Families and first-time pilots want a small quadcopter with a camera that they can carry in a bag, open by hand and fly in a garden or park. They fly it in dry weather and light wind, over grass and paving. They fold it after each flight, swap the battery themselves and often land badly. They need to look ahead and straight down without landing, and to see from the ground which end is the front.

The product is a foldable camera quadcopter. Nothing may have to be taken off to fold it. The camera is its only payload. Worn or broken blades must be replaceable at home.

The maker moulds small plastic goods and assembles them by hand. Its moulds open in a straight line, with one side core at most, and its assembly line handles no more than two sizes of screw.

| Target or limit | Value |
|---|---|
| Yearly volume | 100,000 |
| Size in flight, over the rotors | at most 420 mm wide, 280 mm long |
| Size folded, everything attached | at most 190 × 165 × 85 mm |
| Take-off mass | target 140 g; always below 250 g, the limit of the lightest drone class |
| Supply | one 3.7 V cell, removable |
| Power in the hover | 20 W |
| Hover time | 15 minutes |
| Camera tilt | level to 90° down, clear of a flat floor at every angle |
| Push on the battery connection | 20 N |
| Hard landing | the whole weight on any one landing point |

The designer's answer:

**What the brief turns into**

Fifteen minutes at 20 W is 5 Wh. A 1,500 mAh cell holds 1.5 × 3.7 = 5.55 Wh and weighs 30 g. With it I estimate 161 g for the aircraft and about 165 g with its leads, or 1.6 N. Each rotor must therefore lift 0.4 N in the hover, and more to climb. The other load cases are 1.6 N on one leg and 20 N on the battery plug.

**Lifting 165 g on one small cell**

1. *Four 116 mm rotors.* For a given lift, hover power rises as the diameter falls. Rotors of 80 mm would need 116/80 = 1.45 times the power, about 32 W, and empty the cell in 10 minutes. At 116 mm the aircraft measures 364 × 252 mm over the tips, with 20 mm between the front and rear discs.

2. *Geared brushed motors.* An 8.5 × 20 mm coreless motor turns at 60,000 rpm on 3.7 V, which gives 0.59 mN m per ampere. Driving the rotor directly, the 4 mN m of the hover would take 6.8 A and waste 6.8² × 0.37 Ω = 17 W in each warm motor and its leads. A 41:10 reduction brings this to 1.7 A, or about 2.1 A with friction. At full throttle 3.6 A gives 0.59 × 3.6 × 4.1 = 8.7 mN m against the 7 needed; the rest covers friction.

3. *Motor lying in the arm, with a bevel gear.* An upright motor with spur gears is simpler, but its can is 20 mm tall and the pod is 16.5 mm. Raised by those 3.5 mm, the rear hub would have no room left under the front arm (decision 5). The peak tooth force is 7 mN m / 8 mm = 0.9 N, or about 3 MPa at the tooth roots, which is low for a nylon wheel and an acetal pinion. Their wear, with the pinion at 28,000 rpm in the hover, has to be tested. Two 2 × 5 × 2.5 mm ball bearings carry the 2 mm steel shaft.

4. *Air through the arms.* A motor makes 3.6² × 0.3 = 3.9 W of heat at full throttle. Slots in the arm's top take in the rotor's downwash, and slots in the cover let it out. Arms and covers are nylon because of this heat, and the legs so that they can be welded to the covers.

**Folding four arms past each other**

5. *Rear pivots raked 8° forward.* Front arms swing back 117.4° and rear arms swing forward 97°. On upright pivots the rear hubs would stay 40.5 mm high, while the front arms' undersides start at 30.2 mm. Raising the front arms by 11 mm would raise body and legs too. The rake lowers each rear pod 14 mm as it folds, and its hub passes nearly 3 mm below the front arm. The price is a fixed order: rear arms fold first and open last.

6. *A sprung detent in each hinge.* A friction screw works loose, and a lock button adds parts. Here a 20 N spring pulls two teeth with 35° flanks into notches at a radius of 4.2 mm. Without friction they hold 20 × tan 35° × 4.175 = 58 N mm, against a rotor reaction of 7 N mm. The notches lie slightly past the stops, so the teeth press the arm home. The hinge pin is hollow acetal, and the motor leads pass through it.

7. *Channel arms.* Each arm is an 11.2 mm wide nylon channel with 0.8 mm walls, open below for the motor and closed by a 0.65 mm cover. The full weight on a front leg gives 1.6 N × 120 mm = 190 N mm at the hinge. On a section modulus of about 43 mm³ that is 4 to 5 MPa.

8. *Swinging blades.* Each PP blade swings 100° either way on a steel pin. Spinning pulls it straight. One screw frees the hub cap to change a blade.

**A body that opens in layers**

9. *Three ABS shells, about 1.1 mm thick.* With two halves, the boards and front hinges would hang in the lid and be plugged in blind. Instead the lower shell carries the camera and the rear hinges, a middle frame carries the flight board, the GPS module and the front hinges, and the upper shell only closes the body.

10. *Battery from the tail.* The welded nylon case slides on rails, and a latch hooks behind the lower shell's rear wall. A rib on the lid lets it in one way up. The plug sits in a bulkhead under the deck: 20 N × 10.9 mm = 218 N mm on a root 30 mm wide and 1.6 mm thick gives about 17 MPa, before counting the side guides that brace it.

**Looking ahead and straight down**

11. *Camera under the nose.* A 6 mm gear motor lies on the tilt axis inside the head. An O-ring clutch slips at about 12 mN m and protects the gearing, which is rated at 20. There is no position sensor: the head runs against its upper stop at power-up and is timed from there. Two headlights and a red tail light show the heading; from how far by day is still to be tried outdoors.

**Wiring**

- Motor leads run in the arm channels, through the hinge pins, to four plugs on the flight board.
- The camera leads leave through the right trunnion. They are laid in through a slit, so no plug has to pass through the bracket.
- The battery leads are twisted to limit their field at the compass.
- The plugs of the tilt motor, video module, lamps and GPS have 2, 3, 4 and 6 pins, so none fits another's socket.

**Making 100,000 a year**

- Plastic pieces are injection moulded. Faces along the mould's opening need draft, and edges where the mould halves shut on each other lean about 3°. Only the two camera brackets need a side core.
- ABS: fuselage, camera housing, bezel, brackets and drums, hub bases, button, lamp bezels. Nylon: arms, covers, legs, carriers, wheels, hub caps, hinge caps and bushes, battery case. PC: visor, lenses, tail light. Acrylic: camera window. Acetal: hinge pins, pinions, tilt hub. PP: blades.
- Rotor shafts and blade pins are cold headed from stainless wire and knurled where they are pressed into plastic. Detent springs are coiled. The flight board and the two lamp boards are FR4, placed and reflowed.
- Bought: motors, bearings, cell, camera, GPS and video modules, switch, plugs, O-ring, foam pads, and tapping screws in two sizes, 1.7 × 6 (10) and 1.4 × 4 (30).

**Order of assembly**

1. Build the arms: carrier with bearings, motor, shaft with wheel, hub base, then cover with its welded leg.
2. Fit the video module and camera to the lower shell.
3. Hang the rear arms with pins, springs and caps.
4. Screw on the middle frame.
5. Slide in the front arms; fit pins, springs and bushes.
6. Fit the flight board and GPS, and plug in the leads.
7. Set in the visor, tail light and button; close the upper shell with four screws from below.
8. Fit the blades by hand of rotation, then the battery.

**Check against the brief**

| Target | Verdict |
|---|---|
| 100,000 a year | Not yet shown: the processes suit it, but the number of mould cavities and the time for assembly by hand, with 40 screws in each aircraft, have to be worked out |
| 420 × 280 mm in flight | Met: 364 × 252 mm |
| 190 × 165 × 85 mm folded | Met: about 165 × 145 × 74 mm with the blades swung in |
| 140 g | Missed: about 165 g with leads. Before release, 15 g must go, most of it from shells and arms, as the battery case is only 0.6 mm thick and guards the cell; how thin their walls can go, and still fill in the mould and bear the plug and landing loads, has to be worked out. The model doesn't have this saving yet: its shells and arms are still those of the 165 g aircraft. Would the buyer accept 150 g? If not, another 10 g must go. |
| Below 250 g | Met: about 165 g |
| One removable 3.7 V cell | Met |
| 20 W in the hover | Missed by calculation: 6 A × 3.7 V = 22 W. At 150 g it would be about 22 × (150/165)^1.5 = 19 W, too near the limit to count on until it is measured |
| 15 minutes | Missed by calculation: 1.5 Ah / 6 A = 15 minutes, to an empty cell, with nothing left to land on. At 150 g, 5.55 Wh / 19 W gives about 17 minutes to an empty cell, so 15 would leave about two to land on, still to be tested |
| Tilt 0 to 90°, clear of the floor | Open: 2 mm as drawn at the worst angle, near 55°. Damp arms take about 0.5 mm of it under the standing weight, and each 0.1 mm of error across a front hinge moves its leg by 1 mm. These tolerances must be added up, and the legs lengthened if they use up the rest |
| 20 N on the plug | To be tested: bulkhead about 17 MPa; the deck around it is not worked out |
| Weight on one leg | To be tested: arm about 5 MPa; leg welds and hinges unproven |
| One side core, two screw sizes | Met |

Weak spots, all accepted but the first:

- Full thrust is (9,200/6,900)² = 1.8 times the weight on a fresh cell, but only an estimated 1.4 times on a nearly empty one. Gusts will be felt late in the flight. Whether this is enough for the brief's light wind stays open until it is flown; if it isn't, the aircraft must be made lighter, as landing with more charge left would cut into the 15 minutes.
- A damp front arm bends about 0.7 mm at full thrust: 0.73 N × 111³ / (3 × 1,500 MPa × 300 mm⁴).
- Folded, the rear legs hang 14 mm below the standing level.
- Changing a rear arm means taking out the upper shell and the middle frame.
- The body is vented and keeps out no rain.
- The picture can be steadied in software only.

design.py (build123d, millimetres) builds the pieces and their assembly, and ends with product, the parts list, where each made piece names the folder of its shop programs. Its other words: bodies: what moves as one, the first standing still; joins: how the copies of a body hold; joints: a tree, each at 0 in the pose drawn; stops: copies that meet at the end of a range; couples: gears, screws, belts and cables; followers: pushed along until they touch; springs: their two ends; cables: drawn only; order: each copy with the way it comes from, and how far; show: about six seconds of the product at work; limbs: a latch, tab or flap that bends as part of its piece; yearly: how many are made in a year; spec: the ratings, loads, sizes and flows of such a product; drives: what moves each axis; tools: tool points with their payload; balances: it walks, flies, swims or balances. Part 1 of 3:

FILE: design.py
"""Folding camera quadcopter. The nose points to -y, the aircraft's left side is +x."""

import math
from functools import cache

from build123d import *


WALL, BELLY_WALL, THIN = 1.1, 1.15, 1.0  # of the ABS fuselage, of its lower sides, and of ribs and small mouldings
ARM_WALL, COVER_WALL = 0.8, 0.65  # arms, covers and legs are all nylon, which bears the motors' heat and the crashes
DRAFT, SHUT_OFF = 1.0, 3.2  # the second on edges along which a mould's halves shut on each other
SEAM, GLUE, TOUCH = 0.1, 0.15, 0.02  # gap between two mouldings; play of a glued seat; drawn between faces that rub or stop on each other
GATE_FLAT, GATE_ROOM = 0.45, 2.2  # a gate's scar stands up to 0.5 proud: the flat for it on the camera's window, and the opening for it behind each bezel

# Screws for plastics: thread, pilot hole, clearance hole, boss, room for the head
BIG, BIG_PILOT, BIG_CLEAR, BIG_BOSS, BIG_HEAD = 1.7, 1.35, 1.9, 3.7, 3.6
SMALL, SMALL_PILOT, SMALL_CLEAR, SMALL_BOSS, SMALL_HEAD = 1.4, 1.1, 1.6, 3.1, 3.0
BIG_L, BIG_DEPTH = 6.0, 5.4  # the one length of the bigger screws, and of their pilot holes in frame and upper shell

# Fuselage. Each row: y, height on the centre line, then (x, z) of the spine's edge, the valley,
# the brow, the wing's edge and the top of the side wall.
HULL = [
    (-62, 44.9, (10, 45.0), (17.3, 44.8), (21.3, 50.0), (31.5, 49.4), (33.5, 42.0)),
    (-57, 47.9, (10, 47.7), (17.5, 46.0), (21.8, 50.8), (31.7, 49.9), (33.6, 42.0)),
    (-50, 52.5, (11, 52.4), (18.5, 48.5), (23.0, 52.4), (32.0, 50.8), (33.8, 42.0)),
    (-40, 56.9, (12, 56.9), (20.0, 52.3), (24.5, 54.2), (32.4, 51.6), (33.9, 42.0)),
    (-30, 59.3, (13, 59.2), (20.0, 55.0), (25.5, 54.9), (32.6, 51.8), (33.8, 42.0)),
    (-20, 60.0, (13, 59.7), (19.5, 56.2), (25.0, 53.8), (32.6, 50.8), (33.6, 42.0)),
    (-13, 59.9, (13, 59.4), (18.8, 56.6), (23.3, 52.5), (32.0, 49.6), (33.0, 42.0)),
    (-10, 59.7, (13, 59.2), (18.4, 56.7), (21.3, 52.2), (28.5, 48.7), (29.8, 42.0)),
    (-6, 59.5, (13, 58.9), (18.0, 56.8), (19.3, 52.2), (21.6, 47.8), (22.2, 42.0)),
    (-1, 59.1, (13, 58.5), (17.7, 56.8), (18.6, 52.0), (19.0, 47.4), (19.3, 42.0)),
    (8, 58.5, (13, 57.9), (17.5, 56.6), (18.4, 52.0), (18.9, 47.0), (19.2, 42.0)),
    (30, 57.0, (13, 56.4), (17.3, 55.4), (18.3, 51.5), (18.8, 47.0), (19.2, 42.0)),
    (48, 55.6, (12.5, 55.1), (16.9, 54.4), (18.0, 50.5), (18.7, 46.5), (19.2, 42.0)),
    (54, 54.7, (12, 54.3), (16.6, 53.7), (17.8, 50.0), (18.5, 46.0), (19.1, 42.0)),
    (59, 52.2, (11, 51.9), (14.8, 51.4), (16.0, 48.5), (16.8, 45.0), (17.3, 41.5)),
]
CHEEKS = [  # the underside of the nose, in the same form
    (-62, 36.5, (10, 36.5), (17.3, 36.9), (21.3, 32.6), (31.5, 33.2), (33.6, 39.5)),
    (-56, 35.0, (10, 35.0), (17.5, 35.2), (22.0, 32.0), (31.7, 32.5), (33.6, 39.3)),
    (-46, 32.4, (10, 32.4), (17.5, 32.4), (23.0, 30.9), (32.2, 31.1), (33.8, 38.0)),
    (-34, 29.4, (10, 29.4), (17.5, 29.4), (25.0, 29.4), (32.9, 29.4), (33.8, 35.5)),
    (-26, 28.9, (10, 28.9), (17.5, 28.9), (26.0, 28.9), (33.2, 28.9), (33.7, 34.5)),
    (-8, 28.9, (10, 28.9), (17.5, 28.9), (26.0, 28.9), (33.2, 28.9), (33.7, 34.5)),
]
SIDE_LEAN = 2.3  # the hull's walls lean in by this angle
NOSE_Y, NOSE_R, TAIL_Y = -60.5, 94, 57.5  # the nose is an arc in plan
EYE_X, EYE_Z, EYE_R, VISOR_Z = 25.5, 41.3, 6.7, (38.0, 44.2)
BELLY_Z, WAIST_Z, BELLY_X, CHIN_Y = 5.5, 22.0, 19.7, -33.0
CHIN_R = 0.6  # between the belly's walls and the underside of the nose
SHOULDER_X, SHOULDER_Y, SHOULDER_Z, SHOULDER_BLEND = 35.0, (36.8, 55.0), 31.1, 5.0
PANEL_Y, PANEL_Z, PANEL_JOINT, PANEL_DEPTH = (-24.0, 39.0), (12.2, 13.2), 35.5, 0.25  # the sunk panel along the belly, and the seam across it
POCKET_Z, POCKET_Y = (29.95, 41.7), -28.9  # floor and roof of the front arms' pockets, and where they begin
CHEEK_SEAM = [(-75, EYE_Z), (-54, EYE_Z), (POCKET_Y, 38.4)]  # side views (y, z) of the seams
PANEL_SEAM = [(12.4, WAIST_Z), (13.2, 37.6, 2), (46.4, 37.8, 3), (49.4, 40.8)]
LIGHT_Y, LIGHT_Z = (49.4, 54.2), (40.8, 42.4)  # the lower corners of the tail light
DECK_Z, DECK_T = 41.4, WALL
WELL_FLOOR, WELL_D, SPIGOT = 1.1, 5.7, 0.8  # the screw wells' floor and outside; how deep each boss stands in its well's collar
FRAME_SCREWS = {(23.5, -27.4): DECK_Z - SPIGOT - SEAM, (16.3, 28.0): WAIST_Z - SPIGOT - SEAM}  # each with the height at which its boss ends
NOSE_SCREW, NOSE_Z, TAIL_SCREW = (28.5, -43.0), 44.0, (8.0, 45.7)
BUTTON_Y, BUTTON_D, BUTTON_TRAVEL, BUTTON_PLAY = 19.0, 8.4, 0.25, 0.35
VENTS, VENT_W, VENT_L = (-28.5, -24.5, -16.5, -12.5, -8.5, -4.5, -0.5, 7.5, 11.5, 15.5, 19.5, 23.5, 27.5, 31.5, 35.5, 39.5, 51.5), 21.6, 2.8  # in the belly, at these y
SIDE_VENTS, SIDE_VENT_X = (-24.5, -20.5, -16.5, -12.5, -8.5, -4.5, -0.5, 7.5, 11.5, 15.5, 19.5, 35.5, 39.5, 45.5, 49.5), (12.6, 16.8)  # between the rails
INLETS, INLET_X = (-52.5, -49, -45.5, -42), (14.5, 23.5)  # for the boards' air, over the camera and beside it
RAIL_X, RAIL_Y, RAIL_GAP = 11.3, (3.5, 28.0, 42.5), 0.1  # the battery slides on rails that reach in to this x
GUIDE_X, GUIDE_Z, KEY_X, KEY_H = 14.1, 36.3, 3.0, 1.5  # its side guides and their lower edge; the rib on its lid that lets it in one way up only
SHELF_Y, SHELF_Z = 14.1, 37.35  # the front end and the top of the shelf between guide and side panel
LEAD_SLOT = (-36.2, 8.0, 3.4)  # y, length and width of the slot for the camera's plugs

# Arms. A pod's own frame has its origin under the rotor's axis, and the arm runs to -x.
HINGE = {"front": (26.0, -18.0, DECK_Z), "rear": (28.0, 46.0, 24.0)}  # where the pivot meets the top of the arm's root
POD = {"front": (124.0, -69.5, 31.4), "rear": (109.0, 66.0, 16.5)}
RAKE = {"front": 0.0, "rear": 8.0}  # the rear pivots lean forward, so that the pods pass under the front arms
FOLD = {"front": 117.4, "rear": -97.0}
ROOT = {"front": (41.0, 30.2), "rear": (22.4, 12.0)}  # top and bottom of the arm at its hinge
BARREL_H = {"front": 11.2, "rear": 12.8}
ARM_W, ARM_H, ARM_EDGE, BARREL_R = 11.2, 11.4, 1.4, 5.65
ARM_VENTS = {"front": (25.0, 4), "rear": (22.8, 3)}  # two rows over the motor: from the rotor to the first, and how many
ARM_VENT_PITCH, ARM_VENT_L, ARM_VENT_W, ARM_VENT_Y = 6.7, 3.3, 2.0, 2.3
POD_R, POD_TOP_R, POD_FOOT_R, POD_CREASE, POD_H, RIM_H = 11.9, 10.7, 10.2, 5.0, 15.2, 1.3
NECK_X, NECK_R = -10.9, 5.0  # where the cover's bowl takes over from the arm's walls; the blend between arm and pod
SLOT_ANGLES, GROOVE_ANGLE = (-66, -44, -22), -55  # on the front pods
LEG = {"front": ((127.0, -73.8), (127.0, -82.5), (8.2, 7.6), (3.9, 3.7)),  # top, tip, section at the top and at the tip
       "rear": ((110.0, 66.0), (110.0, 66.0), (6.6, 6.0), (3.5, 3.3))}

# Hinges
JOURNAL_D, BORE_D, COLLAR_R, COLLAR_H = 6.9, 7.1, 4.8, 1.2
BEARING_H = {"front": 1.8, "rear": 2.4}  # the plate that is clamped between the pin's collar and the arm
SHANK_D, SPLINE_R, SPLINE_W, SHANK_PLAY, SLOT_TURN = 5.0, 3.35, 1.8, 0.04, 45  # the open arm's wire slot points so far from the outward direction
WIRE_BORE, WIRE_SLOT, WIRE_DEPTH = 3.1, 1.9, 5.0
CAM_H, CAM_LIFT, CAM_FLANK, CAM_CREST = 0.8, 0.6, 35, 6  # the detent's teeth: height, lift, slope, and half the crest's angle
SPRING_WIRE, SPRING_D, SPRING_COILS, SPRING_FREE, SPRING_L = 0.8, 7.0, 2, 7.4, 5.1  # 20 N as fitted, 25 N lifted
SPRING_Z, GLAND_D = {"front": -6.2, "rear": -8.5}, {"front": 9.0, "rear": 8.2}  # its seat in the arm, and the room for it
CAP_R, CAP_H, CAP_FLOOR, BUSH_RISE = 5.2, 3.8, 0.9, 1.1
STOP_ALONG, HEEL_Y, STOP_Z = 10.6, 47.0, 18.5  # where a front arm meets its cheek; a rear arm's heel, and the foot of its stops

# Rotor drive, in the pod's frame
MOTOR_D, MOTOR_L, MOTOR_SHAFT, MOTOR_SHAFT_L, MOTOR_NOSE, MOTOR_LEAD = 8.5, 20.0, 1.0, 5.0, 3.0, 0.8  # coreless motor 8520
APEX_Z, SHAFT_ANGLE, MOTOR_FACE = 8.3, 86.5, 12.3  # where the two shafts' axes cross, and at what angle; from there to the motor
MOTOR_PAD = (6.0, 4.0, 1.0)  # squeezed to 0.8 under the motor, it takes up any play between the saddles
MODULE, PINION_TEETH, WHEEL_TEETH, FACE, PINION_BORE = 0.45, 10, 41, 2.6, 0.97  # module at the heel; 0.4 at mid face
ADDENDUM, DEDENDUM, SHIFT, BACKLASH = 0.85, 1.35, 0.35, 0.15  # the first three in modules
SHAFT_D, SHAFT_TIP_D, SHAFT_Z, WHEEL_BACK, PRESS = 2.0, 1.8, (2.3, 17.0), 3.7, 0.02  # the steel is knurled wherever it is pressed into plastic
BALL_D, BALL_H, BALL_Z = 5.0, 2.5, (5.0, 11.7)  # ball bearing MR52
TUBE_D, PLATE_Z, CARRIER_SCREW, END_FLOAT = 6.6, 13.15, 6.7, 0.25
COVER_SEAT = 1.3  # the cover's screws are sunk so far
BEAD_R, BEAD_Z, BEAD, LIP_R = 10.8, 5.5, 0.2, 10.0  # the snap between pod and bowl: the pod's bead, how far the bowl's catches, and the inside of its tabs
TAB_GAP = (22, 122)  # between these angles, on each side, the bowl has no tab and keeps an even wall

# Rotor
HUB_R, BASE_R, BASE_Z, CAP_Z, CAP_SEAT = 9.0, 8.3, (15.8, 17.4), (20.0, 24.0), 22.3
PIVOT_R, PIVOT_D, PIVOT_HEAD, PIVOT_TOP = 5.7, 1.5, (2.5, 0.4), 21.5  # the blades' pins
ROTOR_R, ROTOR_ANGLE, BLADE_Z, EYE = 58.0, 10.0, 18.7, (2.9, 2.3)  # the blade's eye: radius and height
BLADE = [  # distance from the pivot, chord, pitch angle, thickness, sweep
    (1.0, 4.6, 0, 2.1, 0), (4.0, 4.8, 0, 2.1, 0), (7.5, 6.5, 5, 1.8, 0), (12.0, 11.0, 18, 1.2, -0.3), (18.0, 14.6, 25, 0.95, -0.6), (26.0, 15.2, 22, 0.85, -0.6),
    (35.0, 13.2, 18.5, 0.8, -0.4), (44.0, 10.2, 15.5, 0.8, -0.4), (49.5, 7.6, 14, 0.8, -0.7), (ROTOR_R - PIVOT_R, 4.0, 13, 0.8, -1.3)]
BLADE_LAND, CAMBER, BLADE_SWING = 0.78, 0.055, 100  # it swings so far each way
BLADE_STOP = [(2.65, 3.1), (2.35, 4.2)]  # the corners of the upright face that ends its swing

# Camera. Its own frame has the origin on the tilt axis.
TILT_Y, TILT_Z = -47.2, 16.8
HEAD_W, HEAD_H, HEAD_R, HEAD_FRONT, HEAD_BACK = 25.6, 17.2, 3.8, 12.4, 9.0
BEZEL_W, BEZEL_H, BEZEL_Y, WINDOW_D = 21.4, 13.2, -9.9, 6.4
BEZEL_ROUND, BEZEL_GATE = 0.6, 8.7  # the edge of its back and of its seat; from its middle to its gate
CHEEK_R, CHEEK_X, TRUNNION_D, TRUNNION_X = 7.4, 17.3, 6.4, 19.5
RING_R, RING_X, DRUM_R, DRUM_X, SPIGOT_D = 7.8, (17.5, 20.6), 8.0, (20.8, 24.0), 13.8
FOOT_SCREW, FOOT_Z, FOOT_W, FOOT_END, LEAD_SLIT = (13.2, -36.4), (26.6, 28.6), 5.8, 8.2, 2.6
TILT, LUG_Z, LUG_W, LUG_H = 90.0, (4.65, 6.0), 2.0, 1.4  # the tilt's range, and the lug that ends it
PEGS = [(-9.5, 6.9), (9.5, -6.9)]  # (x, z) of the pegs that locate the two halves
TILT_MOTOR_D, TILT_MOTOR_X, TILT_SHAFT, TILT_FLAT = 6.0, (-2.8, 16.2), 2.0, 0.5
CLUTCH_D, CLUTCH_CORD, CLUTCH_X = 4.0, 1.5, (19.65, 21.2, 22.85)  # O-ring 4 x 1.5; its hub begins, steps down and ends at these x
WINDOW_T, WINDOW_SAG, ACRYLIC = 1.1, 0.7, 1.49  # the window's thickness and rise, and its refractive index

# Lamps, battery and boards
CUP_FLOOR, LENS_WALL = 1.15, 1.2
CUP_R, CUP_Y, LENS_R, LAMP_BOARD_D, LAMP_BOARD_T = 5.4, -53.4, 3.8, 9.4, 0.8
PACK_X, PACK_Y, PACK_Z, PACK_SPLIT, PACK_WALL = 13.9, (-14.0, TAIL_Y), (22.3, 38.7), 30.5, 0.6
CELL_W, CELL_T, CELL_Y, PAD_T = 25.0, 13.0, (-5.5, 38.5), 0.8
LATCH_Y, LATCH_W, LATCH_T, LATCH_HOOK, LATCH_PLAY, LATCH_LIFT, GRIP_L = 40.6, 20.0, 1.2, 1.2, 0.5, 8.3, 6.5
LEDGE_RIB_X, LEDGE_RIB_L = 9.0, 2.7  # the two ribs behind the ledge that the latch is pinched against
PLUG_W, PLUG_H, PLUG_PITCH, PLUG_PINS = 9.0, 5.4, 4.0, (2.0, 1.5)  # plus is the thicker pin
SOCKET_FLANGE, SOCKET_SEAT = 1.0, 0.85  # the socket's flanges, as wide as thick, and the ribs that reach round them
BOARD_X, BOARD_Y, BOARD_Z, BOARD_T = 15.0, (-17.0, 43.0), 45.0, 0.8
BOARD_SCREWS = [(11.5, -13.5), (11.5, 39.5)]
SWITCH_H, PLUNGER_D, BAROMETER, GPS_Y = 9.5, 3.5, (-4.6, 28.0), -41.0
VIDEO_Y, VIDEO_Z, VIDEO_SCREWS = -9.0, 9.0, [(8.5, -21.0), (-8.5, 3.0)]


def tan(degrees):
    return math.tan(math.radians(degrees))


def polar(r, degrees):
    return r * math.cos(math.radians(degrees)), r * math.sin(math.radians(degrees))


def box(x0, x1, y0, y1, z0, z1):
    return Solid.make_box(abs(x1 - x0), abs(y1 - y0), abs(z1 - z0), Plane((min(x0, x1), min(y0, y1), min(z0, z1))))


def outline(points, radius=0.0):
    """A closed wire through points in space; a fourth number is that corner's own radius."""
    corners, edges = [], []
    for before, point, after in zip([points[-1], *points], points, [*points[1:], points[0]]):
        a, p, b = (Vector(*v[:3]) for v in (before, point, after))
        r = point[3] if len(point) > 3 else radius
        u, v = (a - p).normalized(), (b - p).normalized()
        half = math.radians(u.get_angle(v)) / 2
        reach = r / math.tan(half)
        corners.append((p + u * reach, p + (u + v).normalized() * (r / math.sin(half) - r), p + v * reach) if r else (p,))
    for corner, following in zip(corners, [*corners[1:], corners[0]]):
        edges += [Edge.make_three_point_arc(*corner)] if len(corner) > 1 else []
        edges.append(Edge.make_line(corner[-1], following[0]))
    return Wire(edges)


def inset(points, by):
    """A plan outline (x, y, radius), run anticlockwise, moved inward."""
    moved = []
    for a, p, b in zip([points[-1], *points], points, [*points[1:], points[0]]):
        u, v = Vector(p[0] - a[0], p[1] - a[1]).normalized(), Vector(b[0] - p[0], b[1] - p[1]).normalized()
        k, r = by / (1 + u.dot(v)), p[2] if len(p) > 2 else 0
        moved.append((p[0] - (u.Y + v.Y) * k, p[1] + (u.X + v.X) * k, r and max(r - math.copysign(1, u.cross(v).Z) * by, 0.15)))
    return moved


def stack(plan, *levels):
    """A solid through copies of a plan outline, each level given as (z, inset)."""
    turn = sum(a[0] * b[1] - a[1] * b[0] for a, b in zip(plan, [*plan[1:], plan[0]]))
    plan = list(plan)[:: 1 if turn > 0 else -1]
    return Solid.make_loft([outline([(x, y, z, r) for x, y, r in inset(plan, by)]) for z, by in levels], ruled=True)


def drafted(plan, z0, z1, draft=DRAFT):
    """The plan outline at z0, growing smaller toward z1."""
    return stack(plan, (z0, 0), (z1, abs(z1 - z0) * tan(draft)))


def rect(x0, x1, y0, y1, r=0.0):
    return [(x0, y0, r), (x1, y0, r), (x1, y1, r), (x0, y1, r)]


def rib(x0, x1, y0, y1, z0, z1, r=0.0):
    return drafted(rect(x0, x1, y0, y1, r), z0, z1, 0.6)


def fin(x0, x1, y0, y1, z0, z1):
    """A rib of this size at its tip z1, growing toward its root at z0."""
    return stack(rect(x0, x1, y0, y1), (z1, 0), (z0, -abs(z1 - z0) * tan(0.6)))


def turned(*profile, at=(0, 0)):
    """A solid of revolution about z, from (radius, z) or (radius, z, corner radius)."""
    return Solid.revolve(Face(outline([(p[0], 0, *p[1:]) for p in profile])), 360, Axis.Z).moved(Location((*at, 0)))


def post(at, d, z0, z1, draft=0.6):
    """A boss or a core pin, d across at z1 and growing toward its root at z0."""
    return turned((0, z0), (d / 2 + abs(z1 - z0) * tan(draft), z0), (d / 2, z1), (0, z1), at=at)


def spigot(at, z0, z1):
    """A screw boss that hangs from z0, with a lead-in at its end z1."""
    r = BIG_BOSS / 2
    return turned((0, z0), (r + (z0 - z1) * tan(0.6), z0), (r, z1 + 0.25), (r - 0.2, z1), (0, z1), at=at)


def spigot_room(at, z):
    return post(at, BIG_BOSS + 0.12, z + 2, z)


def pin(at, d, z0, z1):
    return Solid.make_cylinder(d / 2, abs(z1 - z0), Plane((*at, min(z0, z1))))


def across(profile, x0=-60.0, x1=60.0, radius=0.0):
    """A side view (y, z) drawn out along x."""
    return Solid.extrude(Face(outline([(x0, *p) for p in profile], radius)), (x1 - x0, 0, 0))


def both(*shapes):
    """The shapes and their mirror images on the other side of the aircraft."""
    return [*shapes, *(s.mirror(Plane.YZ) for s in shapes)]


def sides(*places):
    return [(side * x, y) for x, y in places for side in (1, -1)]


def between(rows, t):
    """The row at t, on curves through the given rows that never overshoot them."""
    steps = [b[0] - a[0] for a, b in zip(rows, rows[1:])]
    rates = [[(v - u) / h for u, v in zip(a, b)] for a, b, h in zip(rows, rows[1:], steps)]
    slopes = [rates[0], *([2 * p * q / (p + q) if p * q > 0 else 0 for p, q in zip(a, b)] for a, b in zip(rates, rates[1:])), rates[-1]]
    k = max([0, *(i for i in range(len(steps)) if rows[i][0] <= t)])
    s, h = (t - rows[k][0]) / steps[k], steps[k]
    return [(1 + 2 * s) * (1 - s) ** 2 * a + s * (1 - s) ** 2 * h * p + s * s * (3 - 2 * s) * b + s * s * (s - 1) * h * q for a, b, p, q in zip(rows[k], rows[k + 1], slopes[k], slopes[k + 1])]


def skin(rows, rim, depth, stations):
    """A smooth solid along y that ends flat at the height rim, and lies depth under the surface that the rows give."""
    rows = [(y, top, *(v for point in points for v in point)) for y, top, *points in rows]
    up = math.copysign(1, rows[0][1] - rim)

    def guide(y):
        _, top, *v = between(rows, y)
        half = [(v[i], v[i + 1]) for i in range(0, len(v), 2)]
        half += [(v[-2] + abs(rim - v[-1]) * f * tan(SIDE_LEAN), v[-1] + (rim - v[-1]) * f) for f in (1 / 3, 2 / 3, 1)]
        line = [Vector(x, y, z) for x, z in [*((-x, z) for x, z in half[::-1]), (0, top), *half]]
        return [line[0], *((a + b * 4 + c) / 6 for a, b, c in zip(line, line[1:], line[2:])), line[-1]], line

    sections = []
    for y in stations:
        (points, line), ahead, behind = guide(y), guide(y - 1)[0], guide(y + 1)[0]
        for i, point in enumerate(points):
            way = (line[min(i + 1, len(line) - 1)] - line[max(i - 1, 0)]).normalized()
            inward = Vector(way.Z, 0, -way.X) * up
            points[i] = point + inward * depth * min(math.hypot(1, 1.12 * max(abs((beside[i] - point).dot(inward)) for beside in (ahead, behind))), 2.8)
        for i in (0, -1):
            points[i] = Vector(points[i].X, y, rim - up * depth)
        curve = Edge.make_spline(points, [points[1] - points[0], points[-1] - points[-2]], parameters=list(range(len(points))), scale=False)
        sections.append(Wire([curve, Edge.make_line(points[-1], points[0])]))
    return Solid.make_loft(sections)


def plan_limits(depth):
    """The fuselage's ends in plan: the arc of the nose, and the tail."""
    nose = turned((0, 0), (NOSE_R - depth - EYE_Z * tan(DRAFT), 0), (NOSE_R - depth, EYE_Z), (NOSE_R - depth - 30 * tan(DRAFT), EYE_Z + 30), (0, EYE_Z + 30))
    tail = drafted(rect(-50, 50, -70, TAIL_Y - depth + 4 * tan(DRAFT)), WAIST_Z - 4, 70)
    return nose.rotate(Axis.Z, 90).moved(Location((0, NOSE_Y + NOSE_R, 0))) & tail


@cache
def hull(depth=0.0):
    stations = [*range(-62, -16, 3), *range(-15, 0), *range(0, 50, 3), *range(50, 60)]
    return skin(HULL, WAIST_Z - 2, depth, stations) & plan_limits(depth)


@cache
def cheeks(depth=0.0):
    return skin(CHEEKS, EYE_Z + 3, depth, [-62 + 54 * k / 15 for k in range(16)]) & plan_limits(depth)


def above(seam, shift=0.0):
    """All that lies above a seam, which is given from the side and runs toward the tail."""
    line = [(y, z + shift, *radius) for y, z, *radius in seam]
    return across([*line, (line[-1][0], 90), (line[0][0], 90)])


def below(seam, shift=0.0):
    line = [(y, z + shift, *radius) for y, z, *radius in seam]
    return across([*line, (line[-1][0], -20), (line[0][0], -20)])


def sector(r0, r1, half, z0, z1):
    """Part of a ring about z, reaching the angle half to each side of +x."""
    return Solid.revolve(Face(outline([(r0, 0, z0), (r1, 0, z0), (r1, 0, z1), (r0, 0, z1)])), 2 * half, Axis.Z).rotate(Axis.Z, -half)


def cut(*shapes):
    add(list(shapes), mode=Mode.SUBTRACT)


# Where things lie
ARMS = [("front", 1), ("front", -1), ("rear", 1), ("rear", -1)]
REACH = {end: math.dist(HINGE[end][:2], POD[end][:2]) for end in HINGE}
SWEEP = {end: math.degrees(math.atan2(POD[end][1] - HINGE[end][1], POD[end][0] - HINGE[end][0])) for end in HINGE}
ALONG_X, ALONG_Y = Rot(0, 90, 0), Rot(-90, 0, 0)  # these turn z onto x and onto y
CAMERA = Pos(0, TILT_Y, TILT_Z)
MESH = Pos(0, 0, APEX_Z) * Rot(0, SHAFT_ANGLE, 0)  # in a pod: z along the motor's shaft
MOTOR = MESH * Pos(0, 0, -MOTOR_FACE)
MOTOR_FRONT, MOTOR_MIDDLE, MOTOR_BACK = ((MOTOR * Pos(0, 0, -MOTOR_L * f)).position for f in (0, 0.5, 1))


def pod_place(end, side=1):
    x, y, z = POD[end]
    return Pos(side * x, y, z) * Rot(0, 0, SWEEP[end] if side > 0 else 180 - SWEEP[end])


def hinge_place(end, side=1):
    """z along the pivot, x outward."""
    x, y, z = HINGE[end]
    return Pos(side * x, y, z) * Rot(RAKE[end], 0, 0) * Rot(0, 0, 0 if side > 0 else 180)


def pivot_place(end, side=1):
    """The hinge pin, as it stands with the arm open."""
    return hinge_place(end, side) * Rot(0, 0, -side * math.copysign(SLOT_TURN, FOLD[end]))


def rotor_place(end, side):
    x, y, z = POD[end]
    return Pos(side * x, y, z) * Rot(0, 0, ROTOR_ANGLE)


def blade_place(end, side, turn):
    return rotor_place(end, side) * Rot(0, 0, turn) * Pos(PIVOT_R, 0, BLADE_Z)


def leg_place(end, side=1):
    (x, y), (_, tip_y) = LEG[end][:2]
    return Pos(side * x, y, POD[end][2]) * Rot(-math.degrees(math.atan2(y - tip_y, POD[end][2])), 0, 0)


def arm_top(end, x):
    """The height of the arm's top at x, in the pod's frame."""
    x0, z0, x1, z1 = -REACH[end], ROOT[end][0] - POD[end][2], MOTOR_MIDDLE.X, MOTOR_MIDDLE.Z + ARM_H / 2
    return z0 + (z1 - z0) * (x - x0) / (x1 - x0)


def arm_bottom(end, x):
    x0, z0, x1, z1 = -REACH[end], ROOT[end][1] - POD[end][2], MOTOR_MIDDLE.X, MOTOR_MIDDLE.Z - ARM_H / 2
    return z0 + (z1 - z0) * (x - x0) / (x1 - x0)


def cover_screws(end):
    return [(x, 0, arm_bottom(end, x) + COVER_SEAT) for x in (MOTOR_BACK.X - 9.5, 20 - REACH[end])]


# Arms


def saddles(end):
    """The second stands between two pairs of vents."""
    return MOTOR_FRONT.X - 3, -ARM_VENTS[end][0] - ARM_VENT_PITCH / 2


def beam(end, x0, x1, depth, drop=0.0):
    """The arm's straight part, depth under its skin, and drop deeper than its underside."""
    sections = []
    for x in (x0, x1):
        top, bottom, edge = arm_top(end, x) - depth, arm_bottom(end, x) - drop, max(ARM_EDGE - depth, 0.4)
        foot, head = ARM_W / 2 - depth + drop * tan(0.7), ARM_W / 2 - depth - (top - bottom - drop) * tan(0.7)
        sections.append(outline([(x, -foot, bottom), (x, foot, bottom), (x, head, top, edge), (x, -head, top, edge)]))
    return Solid.make_loft(sections, ruled=True)


def neck(*levels):
    """The blend between arm and pod. Each level: its height at any x, half the arm's width, and the pod's radius."""
    sections = []
    for height, half, radius in levels:
        reach, y = radius + NECK_R - 0.05, half + NECK_R - 0.05
        centre = Vector(-math.sqrt(reach**2 - y**2), y)
        on_arm, on_pod = Vector(0, -1), -centre.normalized()
        plan = [centre + way * NECK_R for way in (on_arm, (on_arm + on_pod).normalized(), on_pod)]
        plan.append(plan[-1] + Vector(3, -0.5))
        left, right = ([Vector(p.X, side * p.Y, height(p.X)) for p in plan] for side in (1, -1))
        sections.append(Wire([Edge.make_three_point_arc(*left[:3]), Edge.make_line(*left[2:]), Edge.make_line(left[3], right[3]), Edge.make_line(right[3], right[2]),
                              Edge.make_three_point_arc(*right[2::-1]), Edge.make_line(right[0], left[0])]))
    return Solid.make_loft(sections, ruled=True)


def pod_radius(z):
    return POD_R + (POD_TOP_R - POD_R) * (z - POD_CREASE) / (POD_H - POD_CREASE)


def channel(end, depth):
    return (beam(end, 4 - REACH[end], -5, depth, 2) & drafted(rect(4.55 + depth - REACH[end], 0, -9, 9), -8, 20, 0.6)) - box(-13, 0, -9, 9, PLATE_Z - depth + 0.05, 20)


def pod_room(depth):
    low, roof = POD_CREASE - 1, PLATE_Z - depth
    return turned((0, low), (pod_radius(low) - depth, low), (pod_radius(roof) - depth, roof), (0, roof))


def shank(grow, z0, z1, draft=0.6):
    """The hinge pin's key: a round core with four splines, two of which leave room between them for the pin's wire slot toward +x."""
    core, half, tip = SHANK_D / 2 + grow, SPLINE_W / 2 + grow, SPLINE_R + grow
    spline = stack(rect(-tip, tip, -half, half, 0.3 + grow), (z0, -z0 * tan(draft)), (z1, -z1 * tan(draft)))
    return turned((0, z0), (core + z0 * tan(draft), z0), (core + z1 * tan(draft), z1), (0, z1)).fuse(*(spline.rotate(Axis.Z, angle) for angle in (45, -45))).clean()


def socket(end):
    """The pin slides in the arm as the detent lifts it."""
    return pod_place(end).inverse() * pivot_place(end) * shank(SHANK_PLAY, SPRING_Z[end] - 0.6, 3, 0 if RAKE[end] else 0.6)


def gland(end, grow=0.0):
    """The room under the arm for its spring; the seat is square to the pivot."""
    hinge = pod_place(end).inverse() * hinge_place(end)
    middle = (hinge * Pos(0, 0, (SPRING_Z[end] - BARREL_H[end]) / 2)).position
    return post((middle.X, middle.Y), GLAND_D[end] + 2 * grow - 0.1, middle.Z - 9, middle.Z + 4) & (hinge * box(-9, 9, -9, 9, -30, SPRING_Z[end] + grow))


def heel():
    """Behind a rear arm's barrel; it meets the lower shell when the arm is open."""
    x = BELLY_X + 0.45
    plan = [(x, HEEL_Y + TOUCH), (x + 5, HEEL_Y + TOUCH), (x + 4.2, HEEL_Y + 3.8), (x + 0.2, HEEL_Y + 1.6)]
    return pod_place("rear").inverse() * stack(plan, (STOP_Z - 10, -10 * tan(0.6)), (STOP_Z + 10, 10 * tan(0.6)))


def lead_way(end):
    """From the channel to the slot in the hinge pin. It passes a motor's plug, and is open on top, under the bearing plate; it widens upward as a shut-off."""
    way, floor = -math.copysign(1, FOLD[end]), HINGE[end][2] - POD[end][2] + SPRING_Z["front"] + THIN - 1.2 * bool(RAKE[end])
    return stack(rect(1.2 - REACH[end], 6.7 - REACH[end], *sorted((way * -1.1, way * 3.3))), (floor, 0), (floor + 12, -12 * tan(SHUT_OFF)))


def barrel_middle(end):
    return (pod_place(end).inverse() * hinge_place(end) * Pos(0, 0, -BARREL_H[end] / 2)).position


def saddle(end, x, d, half=ARM_W / 2 - ARM_WALL + 0.2):
    """A rib across the arm's channel, down to the motor's axis, with a round seat."""
    axis = APEX_Z + x / tan(SHAFT_ANGLE)
    return fin(x - ARM_WALL / 2, x + ARM_WALL / 2, -half, half, min(arm_top(end, x) - ARM_WALL + 0.25, PLATE_Z - 0.4), axis + 0.5) - (MESH * pin((0, 0), d, -40, 0))


def air_ways(z0, z1):
    """Under the hub; the air that has passed the motor's front leaves here."""
    return [sector(4.1, 8.6, 58, z0, z1).rotate(Axis.Z, angle) for angle in (0, 180)]


def arm_vents(end):
    """They lie under the rotor, whose downwash blows through them, round the motor and out of the cover."""
    (first, count), (length, width) = ARM_VENTS[end], (ARM_VENT_L / 2, ARM_VENT_W / 2)
    places = [(-first - k * ARM_VENT_PITCH, y) for k in range(count) for y in (ARM_VENT_Y, -ARM_VENT_Y)]
    return [stack(rect(x - length, x + length, y - width, y + width, 0.3), (arm_top(end, x) - 1.5, 0), (arm_top(end, x) + 1, 0)) for x, y in places]


def arm(end):
    """A left arm with its pod: a channel that is open below."""
    hinge, middle = pod_place(end).inverse() * hinge_place(end), barrel_middle(end)
    root, tail = (middle.X, middle.Y), MOTOR_BACK.X - MOTOR_D / 2 / tan(SHAFT_ANGLE) - 0.05
    barrel = turned((0, middle.Z - 9), (BARREL_R + 0.1, middle.Z - 9), (BARREL_R - 0.1, middle.Z + 9), (0, middle.Z + 9), at=root)
    half, top = ARM_W / 2, arm_top(end, NECK_X)
    blend = neck((lambda x: arm_bottom(end, x), half, POD_R + 0.1), (lambda x: POD_CREASE + 0.2, half - 0.06, POD_R - 0.02),
                 (lambda x: top - 1.2, half - 0.14, pod_radius(top - 1.2)), (lambda x: top - 0.3, half - 0.8, pod_radius(top)))
    bead = turned((BEAD_R + 0.2, POD_CREASE), (POD_R - 0.4, POD_CREASE), (POD_R - 0.4, BEAD_Z + 0.4), (BEAD_R + 0.4, BEAD_Z + 0.4), (BEAD_R, BEAD_Z), (BEAD_R, BEAD_Z - 0.2))
    with BuildPart() as part:
        add([beam(end, middle.X + 1.6, -7, 0), blend])
        cut(drafted(rect(NECK_X, 0, -9, 9), -2, POD_CREASE))
        add((barrel if end == "front" else barrel + heel()) & (hinge * box(-12, 12, -12, 12, -BARREL_H[end], -TOUCH)))
        with BuildSketch(Plane.XZ):
            Polygon((0, POD_CREASE), (POD_R, POD_CREASE), (POD_TOP_R, POD_H), (0, POD_H), align=None)
        revolve(axis=Axis.Z)
        cut(pod_room(ARM_WALL))
        add(bead)  # the cover's bowl snaps in behind it
        cut(channel(end, ARM_WALL), *arm_vents(end))
        # The drive carrier's seat, with its two bosses
        cut(turned((0, PLATE_Z), (POD_TOP_R - ARM_WALL - 0.02, PLATE_Z), (POD_TOP_R - ARM_WALL, POD_H + 1), (0, POD_H + 1)))
        for y in (-CARRIER_SCREW, CARRIER_SCREW):
            add(post((0, y), SMALL_BOSS, PLATE_Z - 0.5, PLATE_Z - 3.8))
            cut(pin((0, y), SMALL_PILOT, PLATE_Z - 5, PLATE_Z + 1))
        cut(pin((0, 0), TUBE_D + 0.1, PLATE_Z - 2, PLATE_Z + 1), *air_ways(PLATE_Z - 2, PLATE_Z + 1))
        # The cover's bosses, the motor's saddles and its end stops
        for x, _, seat in cover_screws(end):
            add(post((x, 0), SMALL_BOSS, arm_top(end, x) - 0.4, seat + ARM_WALL))
            cut(pin((x, 0), SMALL_PILOT, seat, seat + 4.7))
        front, rear = saddles(end)
        add([saddle(end, front, MOTOR_D), saddle(end, rear, MOTOR_D, 2.6)])
        add([saddle(end, MOTOR_FRONT.X + 0.55, MOTOR_NOSE + 0.8), fin(tail - ARM_WALL, tail, -1.1, 1.1, arm_top(end, tail) - 0.4, MOTOR_BACK.Z + 2.2)])
        if end == "front":
            # Where the arm meets its stop, the wall is twice as thick
            x = STOP_ALONG + 1.5 - REACH[end]
            add(fin(5 - REACH[end], x, 0.6 - half, 2 * ARM_WALL - half, arm_top(end, x) - 0.6, arm_bottom(end, x) + COVER_WALL + 0.2))
            # Air slots under the rim, and the groove in front
            cut(*[Rot(0, 0, angle) * box(POD_TOP_R - 1.3, POD_TOP_R + 1, -0.9, 0.9, POD_H - 0.5, POD_H + 1) for angle in SLOT_ANGLES])
            groove = [(POD_R - 0.12, -0.02, POD_CREASE - 0.1), (POD_R + 1, -1.2, POD_CREASE - 0.1), (POD_R + 1, 1.2, POD_CREASE - 0.1), (POD_R - 0.12, 0.02, POD_CREASE - 0.1)]
            cut(Rot(0, 0, GROOVE_ANGLE) * Solid.extrude(Face(outline(groove)), (POD_TOP_R - POD_R - 0.1, 0, POD_H - POD_CREASE + 0.4)))
        cut(lead_way(end), socket(end), gland(end))
    return part.part


def make_front_left_arm():
    return arm("front")


def make_front_right_arm():
    return mirror(arm("front"), Plane.XZ)


def make_rear_left_arm():
    return arm("rear")


def make_rear_right_arm():
    return mirror(arm("rear"), Plane.XZ)


def leg_length(end):
    return math.hypot(POD[end][2], LEG[end][0][1] - LEG[end][1][1]) - 0.15 * (end == "front")


def leg_body(end, depth, z0, z1):
    """The leg's taper between two heights along its own axis, depth under its skin."""
    sections = []
    for z in (z0, z1):
        w, t = ((a + (b - a) * -z / leg_length(end)) / 2 - depth for a, b in zip(*LEG[end][2:]))
        sections.append(outline([(-w, -t, z), (w, -t, z), (w, t, z), (-w, t, z)], max(1.3 - depth, 0.4)))
    return Solid.make_loft(sections, ruled=True)


def leg_top(end, shift=0.0):
    """All above the pod's underside, in the leg's frame."""
    return leg_place(end).inverse() * Pos(POD[end]) * box(-30, 30, -30, 30, shift, 30)


def leg(end):
    with BuildPart() as part:
        add(leg_body(end, 0, -leg_length(end), 3))
        fillet(part.edges().group_by(Axis.Z)[0], 0.9)
        cut(leg_body(end, COVER_WALL, -0.9 * leg_length(end), 4), leg_top(end))
    return part.part


def make_front_leg():
    return leg("front")


def make_rear_leg():
    return leg("rear")


def cover_strip(end, x0, x1, y0, y1, z0, z1):
    """A band in the channel's mouth, z0 to z1 above the arm's underside."""
    ends = [(x, arm_bottom(end, x)) for x in (x0, x1)]
    return Solid.make_loft([outline([(x, y0, z + z0), (x, y1, z + z0), (x, y1, z + z1), (x, y0, z + z1)]) for x, z in ends], ruled=True)


def cover_vents(end):
    """Along the motor on both sides of its pad, and on to the root."""
    (outer, _, _), (inner, _, _), (front, rear), pitch = *cover_screws(end), saddles(end), 3.3
    return [front - 2.2, *(rear - 1.9 - pitch * k for k in range(3)), *(outer - 4.6 - pitch * k for k in range(int((outer - inner - 9) / pitch) + 1)), inner - 4.6, inner - 4.6 - pitch]


def tab_gaps():
    bowl = turned((0, COVER_WALL + 0.05), (POD_FOOT_R - 0.62, COVER_WALL + 0.05), (POD_R - 0.78, POD_CREASE - 0.5), (POD_R - 0.75, POD_CREASE - SEAM / 2), (POD_R + 1, POD_CREASE - SEAM / 2), (POD_R + 1, 9), (0, 9))
    gap = bowl & stack([(0, 0), polar(25, TAB_GAP[0]), polar(25, TAB_GAP[1])], (0, 0), (9, -9 * tan(DRAFT)))
    return [gap, gap.mirror(Plane.XZ)]


def cover(end):
    """The left arm's lower cover, with the pod's bowl and the spigot for the leg."""
    half, top, neck_r = ARM_W / 2 - ARM_WALL - SEAM, POD_CREASE - SEAM / 2, BEAD_R - 0.02
    lean = (LEG[end][0][1] - LEG[end][1][1]) / POD[end][2]
    w, t = (size / 2 - COVER_WALL - 0.05 for size in LEG[end][2])
    tenon = Solid.make_loft([outline([(-w + k, -t + k * 0.2 + 0.02, z), (w - k, -t + k * 0.2 + 0.02, z), (w - k, t - k + lean * z, z), (-w + k, t - k + lean * z, z)], 0.55) for z, k in ((0.2, 0), (-1.8, 0.2))], ruled=True)
    lip = [(BEAD_R + BEAD + 0.01, top), (neck_r, BEAD_Z - 0.2), (neck_r, BEAD_Z), (BEAD_R + BEAD, BEAD_Z + BEAD + 0.03), (BEAD_R + BEAD - 0.02, BEAD_Z + 0.4), (neck_r - 0.1, BEAD_Z + 1.1)]
    with BuildPart() as part:
        with BuildSketch(Plane.XZ) as bowl:
            Polygon((0, 0), (POD_FOOT_R, 0), (POD_R - 0.03, top - 0.5), (POD_R, top), *lip, (0, lip[-1][1]), align=None)
            fillet(bowl.vertices().group_by(Axis.Y)[0].sort_by(Axis.X)[-1], 1.0)
        revolve(axis=Axis.Z)
        add(neck((lambda x: arm_bottom(end, NECK_X), ARM_W / 2 - 0.06, POD_R - 0.4), (lambda x: top - 0.02, ARM_W / 2, POD_R - 0.02)) & box(NECK_X + 0.2, 0, -9, 9, 0, top))
        add(cover_strip(end, 5.6 - REACH[end], NECK_X + 0.6, -half, half, 0, COVER_WALL))
        cut(turned((0, COVER_WALL), (POD_FOOT_R - 0.7, COVER_WALL), (LIP_R - 0.06, 1.6), (LIP_R, top + 2), (0, top + 2)), *tab_gaps())
        cut(cover_strip(end, NECK_X - 1.5, -6, 0.3 - half, half - 0.3, COVER_WALL, 9))  # the pinion reaches into the pod here
        # Saddles under the motor, ribs that lead the melt and keep the arm's walls apart, the screws' wells and the vents
        add([fin(x - ARM_WALL / 2, x + ARM_WALL / 2, -2.4, 2.4, arm_bottom(end, x) + 0.4, APEX_Z) - MESH * pin((0, 0), MOTOR_D, -40, 0) - MESH * box(-9, 0, -9, 9, -40, 0) for x in saddles(end)])
        add([cover_strip(end, STOP_ALONG + 2.5 - REACH[end], NECK_X - 1.6, way * (half - (1.2 if end == "front" else 0.85)), way * (half - 0.05), 0.3, COVER_WALL + 0.7) for way in (1, -1)])
        add(rib(0.1 - LIP_R, LIP_R - 0.1, -1.4, 1.4, COVER_WALL - 0.1, COVER_WALL + 0.5) & pin((0, 0), 2 * LIP_R - 0.1, 0, 2))
        for x, _, seat in cover_screws(end):
            add(post((x, 0), SMALL_HEAD + 2 * COVER_WALL, seat - 1, seat + ARM_WALL))
            cut(pin((x, 0), SMALL_HEAD, seat - 3, seat), pin((x, 0), SMALL_CLEAR, seat - 1, seat + 2))
        cut(*[stack(rect(x - 1.1, x + 1.1, -3.2, 3.2, 0.6), (-5, 0), (APEX_Z, 0)) for x in cover_vents(end)])
        add(pod_place(end).inverse() * Pos(*LEG[end][0], POD[end][2]) * tenon)
    return part.part


def make_front_left_cover():
    return cover("front")


def make_front_right_cover():
    return mirror(cover("front"), Plane.XZ)


def make_rear_left_cover():
    return cover("rear")


def make_rear_right_cover():
    return mirror(cover("rear"), Plane.XZ)


# Hinges
COLLAR_Z = {end: height + CAM_H - CAM_LIFT for end, height in BEARING_H.items()}
PIN_END = {end: z - SPRING_L + BUSH_RISE * (end == "front") for end, z in SPRING_Z.items()}
CAM_R = (BORE_D / 2 + COLLAR_R) / 2


def cam_tooth(crest, height, inner, outer):
    """It lies along +x with its crest downward at the height given; the flanks widen in step with the radius."""
    half = CAM_R * tan(CAM_CREST)
    corners = [(-half, 0), (half, 0), (half + height / tan(CAM_FLANK), height), (-half - height / tan(CAM_FLANK), height)]
    return Solid.make_loft([outline([(r + lean * z, y * (r + lean * z) / CAM_R, crest + z) for y, z in corners]) for r, lean in ((inner, 0), (outer, tan(15)))], ruled=True)


def cam_notches(end):
    """In a left hinge's bearing plate. Each lies a little past its stop, so that the teeth stay on the flanks and press the arm home."""
    past = math.copysign(math.degrees((CAM_H - CAM_LIFT) / tan(CAM_FLANK) / CAM_R), FOLD[end])
    notch = cam_tooth(BEARING_H[end] - CAM_H, CAM_H + 0.05, 2.5, COLLAR_R + 0.1)
    return [pivot_place(end) * Rot(0, 0, tooth + turn) * notch for tooth in (90, -90) for turn in (-past, FOLD[end] + past)]


def hinge_pin(end):
    """From the top: the collar with two teeth under it, the journal, the arm's key, and the stem that the spring stands round.
    The wire slot runs on to the tip as a groove, in which the leads lie while the pin is pushed in."""
    top, stem = COLLAR_Z[end] + COLLAR_H, SHANK_D / 2 - 0.15
    with BuildPart() as part:
        with BuildSketch(Plane.XZ):
            Polygon((0, PIN_END[end]), (stem - 0.4, PIN_END[end]), (stem - 0.1, PIN_END[end] + 0.3), (stem, 0.25), (JOURNAL_D / 2 - 0.2, 0.25), (JOURNAL_D / 2, 0.45), (JOURNAL_D / 2, COLLAR_Z[end]), (COLLAR_R, COLLAR_Z[end]), (COLLAR_R, top), (0, top), align=None)
        revolve(axis=Axis.Z)
        add(shank(0, SPRING_Z[end] + 0.2, 0.3) & turned((0, SPRING_Z[end]), (stem - 0.1, SPRING_Z[end]), (SPLINE_R + 0.2, SPRING_Z[end] + 1), (SPLINE_R + 0.2, 0), (JOURNAL_D / 2 - 0.25, 0.27), (0, 0.27)))
        tooth = cam_tooth(BEARING_H[end] - CAM_LIFT + TOUCH, CAM_H, 2.5, COLLAR_R + 1) & pin((0, 0), 2 * COLLAR_R - 0.1, -1, top)
        add([tooth.rotate(Axis.Z, angle) for angle in (90, -90)])
        cut(post((0, 0), WIRE_BORE - 0.2, top + 1, -WIRE_DEPTH), stack(rect(0, 6, -WIRE_SLOT / 2, WIRE_SLOT / 2), (-WIRE_DEPTH, 0), (top + 1, -(top + 1 + WIRE_DEPTH) * tan(SHUT_OFF))))
        cut(stack(rect(WIRE_BORE / 2 + 0.1, 6, -WIRE_SLOT / 2, WIRE_SLOT / 2), (0.1 - WIRE_DEPTH, 0), (-15, -0.11)))
        cut(pin((0, 0), SMALL_PILOT, PIN_END[end] - 1, PIN_END[end] + 3.8))
    return part.part


def make_front_hinge_pin():
    return hinge_pin("front")


def make_rear_hinge_pin():
    return hinge_pin("rear")


def make_hinge_cap():
    """Screwed against a rear pin's tip, which ends on z = 0; the spring stands on it."""
    with BuildPart() as part:
        with BuildSketch(Plane.XZ) as section:
            Polygon((SMALL_CLEAR / 2, 0), (CAP_R, 0), (CAP_R - 0.02, -0.7), (3.1, -CAP_H), (BIG_HEAD / 2 + 0.05, -CAP_H), (BIG_HEAD / 2, -CAP_FLOOR), (SMALL_CLEAR / 2, -CAP_FLOOR), align=None)
            fillet(section.vertices().group_by(Axis.Y)[0].sort_by(Axis.X)[-1], 0.7)
        revolve(axis=Axis.Z)
    return part.part

def make_hinge_bush():
    """Does the same for a front pin, and is the arm's second journal, in the lower shell"""
    r, seat, low, rim = GLAND_D["front"] / 2 - 0.1, -BUSH_RISE, -BUSH_RISE - THIN, SPRING_D / 2 + 0.15
    with BuildPart() as part:
        with BuildSketch(Plane.XZ):
            Polygon((SMALL_CLEAR / 2, 0), (SHANK_D / 2 - 0.2, 0), (SHANK_D / 2, seat), (rim, seat), (rim, 0), (r - 0.15, 0), (r, -0.25), (r, low), (SMALL_HEAD / 2, low), (SMALL_HEAD / 2, -CAP_FLOOR), (SMALL_CLEAR / 2, -CAP_FLOOR), align=None)
        revolve(axis=Axis.Z)
    return part.part


def make_detent_spring():
    return ring(SPRING_D - 2 * SPRING_WIRE, SPRING_D, SPRING_L)


# Rotor drive
PINION_R, WHEEL_R = MODULE * PINION_TEETH / 2, MODULE * WHEEL_TEETH / 2
PINION_CONE = math.degrees(math.atan2(polar(1, SHAFT_ANGLE)[1], WHEEL_TEETH / PINION_TEETH + polar(1, SHAFT_ANGLE)[0]))
CONE = PINION_R / math.sin(math.radians(PINION_CONE))
SHAFT_STEP = BALL_Z[1] + BALL_H - 0.15


def on_cone(angle, height):
    """Along a bevel gear's axis from the apex, and out from it: a point at the heel, height above the pitch cone."""
    cos, sin = polar(1, angle)
    return CONE * cos - height * sin, CONE * sin + height * cos


def make_drive_carrier():
    """The pod's rim, with the tube for two MR52 bearings below it."""
    low, high, top = BALL_Z[0], BALL_Z[1] + BALL_H, POD_H + RIM_H
    seat, wall = BALL_D / 2 - 0.02, POD_TOP_R - THIN - 0.19
    with BuildPart() as part:
        with BuildSketch(Plane.XZ) as section:
            Polygon((seat + 0.25, low), (TUBE_D / 2 - 0.1, low), (TUBE_D / 2, PLATE_Z), (wall, PLATE_Z), (wall, POD_H + 0.15), (POD_TOP_R - 0.1, POD_H + 0.15), (POD_TOP_R - 0.2, top),
                    (BASE_R + 0.85, top), (BASE_R + 0.5, POD_H), (BASE_R + 0.45, high), (seat + 0.25, high), (seat, high - 0.25), (seat, BALL_Z[1]), (seat - 0.3, BALL_Z[1]), (seat - 0.35, low + BALL_H), (seat, low + BALL_H), (seat, low + 0.25), align=None)
            fillet(section.vertices().group_by(Axis.Y)[-1], 0.4)
        revolve(axis=Axis.Z)
        with Locations((0, CARRIER_SCREW, high), (0, -CARRIER_SCREW, high)):
            Hole(SMALL_CLEAR / 2, 2)
        cut(*air_ways(PLATE_Z - 1, high + 1))
    return part.part


def make_rotor_gear():
    """A spoked bevel wheel whose cone has its apex on the motor's axis."""

    def at(height, y, r):
        down, out = on_cone(SHAFT_ANGLE - PINION_CONE, height)
        return r, y * r / out, APEX_Z - down * r / out

    thick, tip, root = MODULE * (math.pi / 2 - 2 * SHIFT * tan(20)) - BACKLASH * 2 / 3, MODULE * (ADDENDUM - SHIFT), -MODULE * (DEDENDUM + SHIFT)
    toe, floor, bore = WHEEL_R * (1 - FACE / CONE), WHEEL_BACK, SHAFT_D / 2 - PRESS / 2
    flank = [(root - 0.2, thick / 2 - root * tan(20)), (root, thick / 2 - root * tan(20)), (tip, thick / 2 - tip * tan(20))]
    tooth = Solid.make_loft([outline([*(at(h, y, r) for h, y in flank), *(at(h, -y, r) for h, y in flank[::-1])]) for r in (toe, WHEEL_R)], ruled=True)
    (inner, _, high), (outer, _, low) = at(root, 0, toe - 0.15), at(root, 0, WHEEL_R + 0.06)
    with BuildPart() as part:
        with BuildSketch(Plane.XZ):
            Polygon((inner - 0.1, floor), (outer, floor), (outer, low), (inner, high), align=None)
            Polygon((bore, SHAFT_Z[0]), (1.95, SHAFT_Z[0]), (2.05, floor), (2.0, BALL_Z[0] - 0.4), (1.45, BALL_Z[0] - 0.4), (1.4, BALL_Z[0] - 0.05), (bore, BALL_Z[0] - 0.05), align=None)
        revolve(axis=Axis.Z)
        with BuildSketch(Plane.XY.offset(floor)):
            with PolarLocations((inner + 2.0) / 2, 6):
                Rectangle(inner - 1.1, 1.4)
        extrude(amount=1.1)
        with PolarLocations(0, WHEEL_TEETH):
            add(tooth)
    return part.part


def make_pinion():
    """Its axis is z, with the cone's apex at the origin and the motor toward -z. The bore is the motor maker's, for its plain shaft."""
    pitch = CONE * tan(PINION_CONE)  # radius of the equal spur gear
    base, thick = pitch * math.cos(math.radians(20)), MODULE * (math.pi / 2 + 2 * SHIFT * tan(20)) - BACKLASH / 3
    involute = lambda r: math.tan(math.acos(min(base / r, 1))) - math.acos(min(base / r, 1))
    half = lambda r: math.degrees(thick / 2 / pitch + involute(pitch) - involute(r)) * pitch / PINION_R
    spread = lambda r: on_cone(PINION_CONE, r - pitch)[1] / on_cone(PINION_CONE, r - pitch)[0]
    root, tip, heel_z = pitch - MODULE * (DEDENDUM - SHIFT), pitch + MODULE * (ADDENDUM + SHIFT), on_cone(PINION_CONE, 0)[0]
    radii, back = [root, base, *(base + (tip - base) * f for f in (0.2, 0.45, 0.72, 1))], heel_z + 0.55
    sections = []
    for z in (back, heel_z - FACE):
        point = lambda r, angle: Vector(*polar(spread(r) * z, angle), -z)
        edges = []
        for k in range(PINION_TEETH):
            middle = 360 * k / PINION_TEETH
            up, down = ([point(r, middle + way * half(r)) for r in radii] for way in (-1, 1))
            following = point(root, middle + 360 / PINION_TEETH - half(root))
            edges += [Edge.make_line(*up[:2]), Edge.make_spline(up[1:]), Edge.make_line(up[-1], down[-1]), Edge.make_spline(down[:0:-1]), Edge.make_line(*down[1::-1]), Edge.make_line(down[0], following)]
        sections.append(Wire(edges))
    with BuildPart() as part:
        add(Solid.make_loft(sections, ruled=True))
        with Locations((0, 0, -back - 0.4)):
            Cylinder(spread(tip) * back + 0.05, 0.8)
        Cylinder(PINION_BORE / 2, 30, mode=Mode.SUBTRACT)
    return part.part


def shaft_profile():
    (low, high), r, tip = SHAFT_Z, SHAFT_D / 2, SHAFT_TIP_D / 2
    return [(0, low - 0.5), (1.5, low - 0.5), (1.5, low), (r, low), (r, SHAFT_STEP - 0.2), (tip, SHAFT_STEP), (tip, high - 0.3), (tip - 0.2, high), (0, high)]


def make_rotor_shaft():
    """Knurled for the gear and for the hub; the tip is stepped down, so that its knurl passes the bearings."""
    with BuildPart() as part:
        with BuildSketch(Plane.XZ):
            Polygon(*shaft_profile(), align=None)
        revolve(axis=Axis.Z)
    return part.part


def make_hub_base():
    """Pressed on until the shaft's tip meets the floor of its bore, which leaves the rotor its end float; its post carries the cap."""
    (low, high), foot, bore, tip = BASE_Z, BALL_Z[1] + BALL_H + END_FLOAT - 0.05, SHAFT_TIP_D / 2 - PRESS / 2, SHAFT_Z[1]
    lug = [*BLADE_STOP, *((-x, y) for x, y in BLADE_STOP[::-1])]
    with BuildPart() as part:
        with BuildSketch(Plane.XZ) as section:
            Polygon((0, tip), (bore, tip), (bore, foot + 0.25), (bore + 0.15, foot), (1.5, foot), (1.55, foot + 0.2), (2.2, foot + 0.2), (2.25, low), (BASE_R, low), (BASE_R - 0.05, high), (2.05, high), (1.95, CAP_SEAT - 0.9),
                    (SMALL_PILOT / 2, CAP_SEAT - 0.9), (SMALL_PILOT / 2, tip + 0.8), (0, tip + 0.8), align=None)
            fillet(section.vertices().sort_by(Axis.X)[-2], 0.7)
        revolve(axis=Axis.Z)
        add([stack(lug, (high - 0.3, 0), (CAP_Z[0] - 0.3, 0)).rotate(Axis.Z, angle) for angle in (0, 180)])
        for x in (-PIVOT_R, PIVOT_R):
            cut(pin((x, 0), PIVOT_D - PRESS, low, high + 1), pin((x, 0), PIVOT_HEAD[0] + 0.2, low - 1, low + PIVOT_HEAD[1]))
        cut(*[sector(3.2, BASE_R - 1.1, 52, low - 1, high - THIN).rotate(Axis.Z, angle) for angle in (90, -90)])  # cored from below
        cut(*[sector(5.0, BASE_R - 1.1, 48, low - 1, high + 1).rotate(Axis.Z, angle) for angle in (90, -90)])  # open over the carrier's screws
    return part.part


def make_hub_cap():
    """Dished and grooved on top. The blades' pins key it to the base, so that its screw carries no torque."""
    low, top = CAP_Z
    grooves = [point for r in (7.6, 6.3) for point in ((r + 0.3, top), (r, top - 0.22), (r - 0.3, top))]
    with BuildPart() as part:
        with BuildSketch(Plane.XZ) as section:
            Polygon((HUB_R, low), (HUB_R - 0.08, top), *grooves, (5.4, top), (4.4, CAP_SEAT + 0.3), (3.0, CAP_SEAT + 0.3), (2.5, CAP_SEAT + 0.8), (SMALL_HEAD / 2 + 0.1, CAP_SEAT + 0.8), (SMALL_HEAD / 2, CAP_SEAT),
                    (SMALL_CLEAR / 2, CAP_SEAT), (SMALL_CLEAR / 2, CAP_SEAT - 0.9), (2.05, CAP_SEAT - 0.9), (2.1, low), (2.75, low), (2.8, CAP_SEAT - 0.45), (4.75, CAP_SEAT - 0.45), (5.75, top - 0.87), (HUB_R - 0.76, top - 0.87), (HUB_R - 0.7, low), align=None)
            fillet(section.vertices().group_by(Axis.Y)[-1].sort_by(Axis.X)[-1], 0.5)
        revolve(axis=Axis.Z)
        dish = turned((0, CAP_SEAT - 0.1), (4.6, CAP_SEAT - 0.1), (5.7, top), (0, top))
        add([rib(way * 4.15, way * (HUB_R - 0.5), -1.58, 1.58, top - 0.6, low) - dish for way in (1, -1)])
        cut(*[pin((x, 0), PIVOT_D + 0.14, low - 1, PIVOT_TOP + 0.2) for x in (-PIVOT_R, PIVOT_R)])
    return part.part


def make_blade_pin():
    """Knurled where it sits in the hub's base."""
    (head_d, head_h), r = PIVOT_HEAD, PIVOT_D / 2
    with BuildPart() as part:
        with BuildSketch(Plane.XZ):
            Polygon((0, BASE_Z[0]), (head_d / 2, BASE_Z[0]), (head_d / 2, BASE_Z[0] + head_h), (r, BASE_Z[0] + head_h), (r, PIVOT_TOP - 0.3), (r - 0.2, PIVOT_TOP), (0, PIVOT_TOP), align=None)
        revolve(axis=Axis.Z)
    return part.part


def blade_lines(x):
    """Trailing edge, middle and leading edge of the blade's mean line at x, and its thickness."""
    _, chord, pitch, thick, sweep = between(BLADE, x)
    (dy, dz), arch = polar(chord / 2, pitch), CAMBER * chord * min(max((x - 4) / 8, 0.1), 1)
    return Vector(x, sweep - dy, -dz), Vector(x, sweep, arch), Vector(x, sweep + dy, dz), thick


BLADE_STATIONS = [BLADE[0][0] + (BLADE[-1][0] - BLADE[0][0]) * k / 21 for k in range(22)]
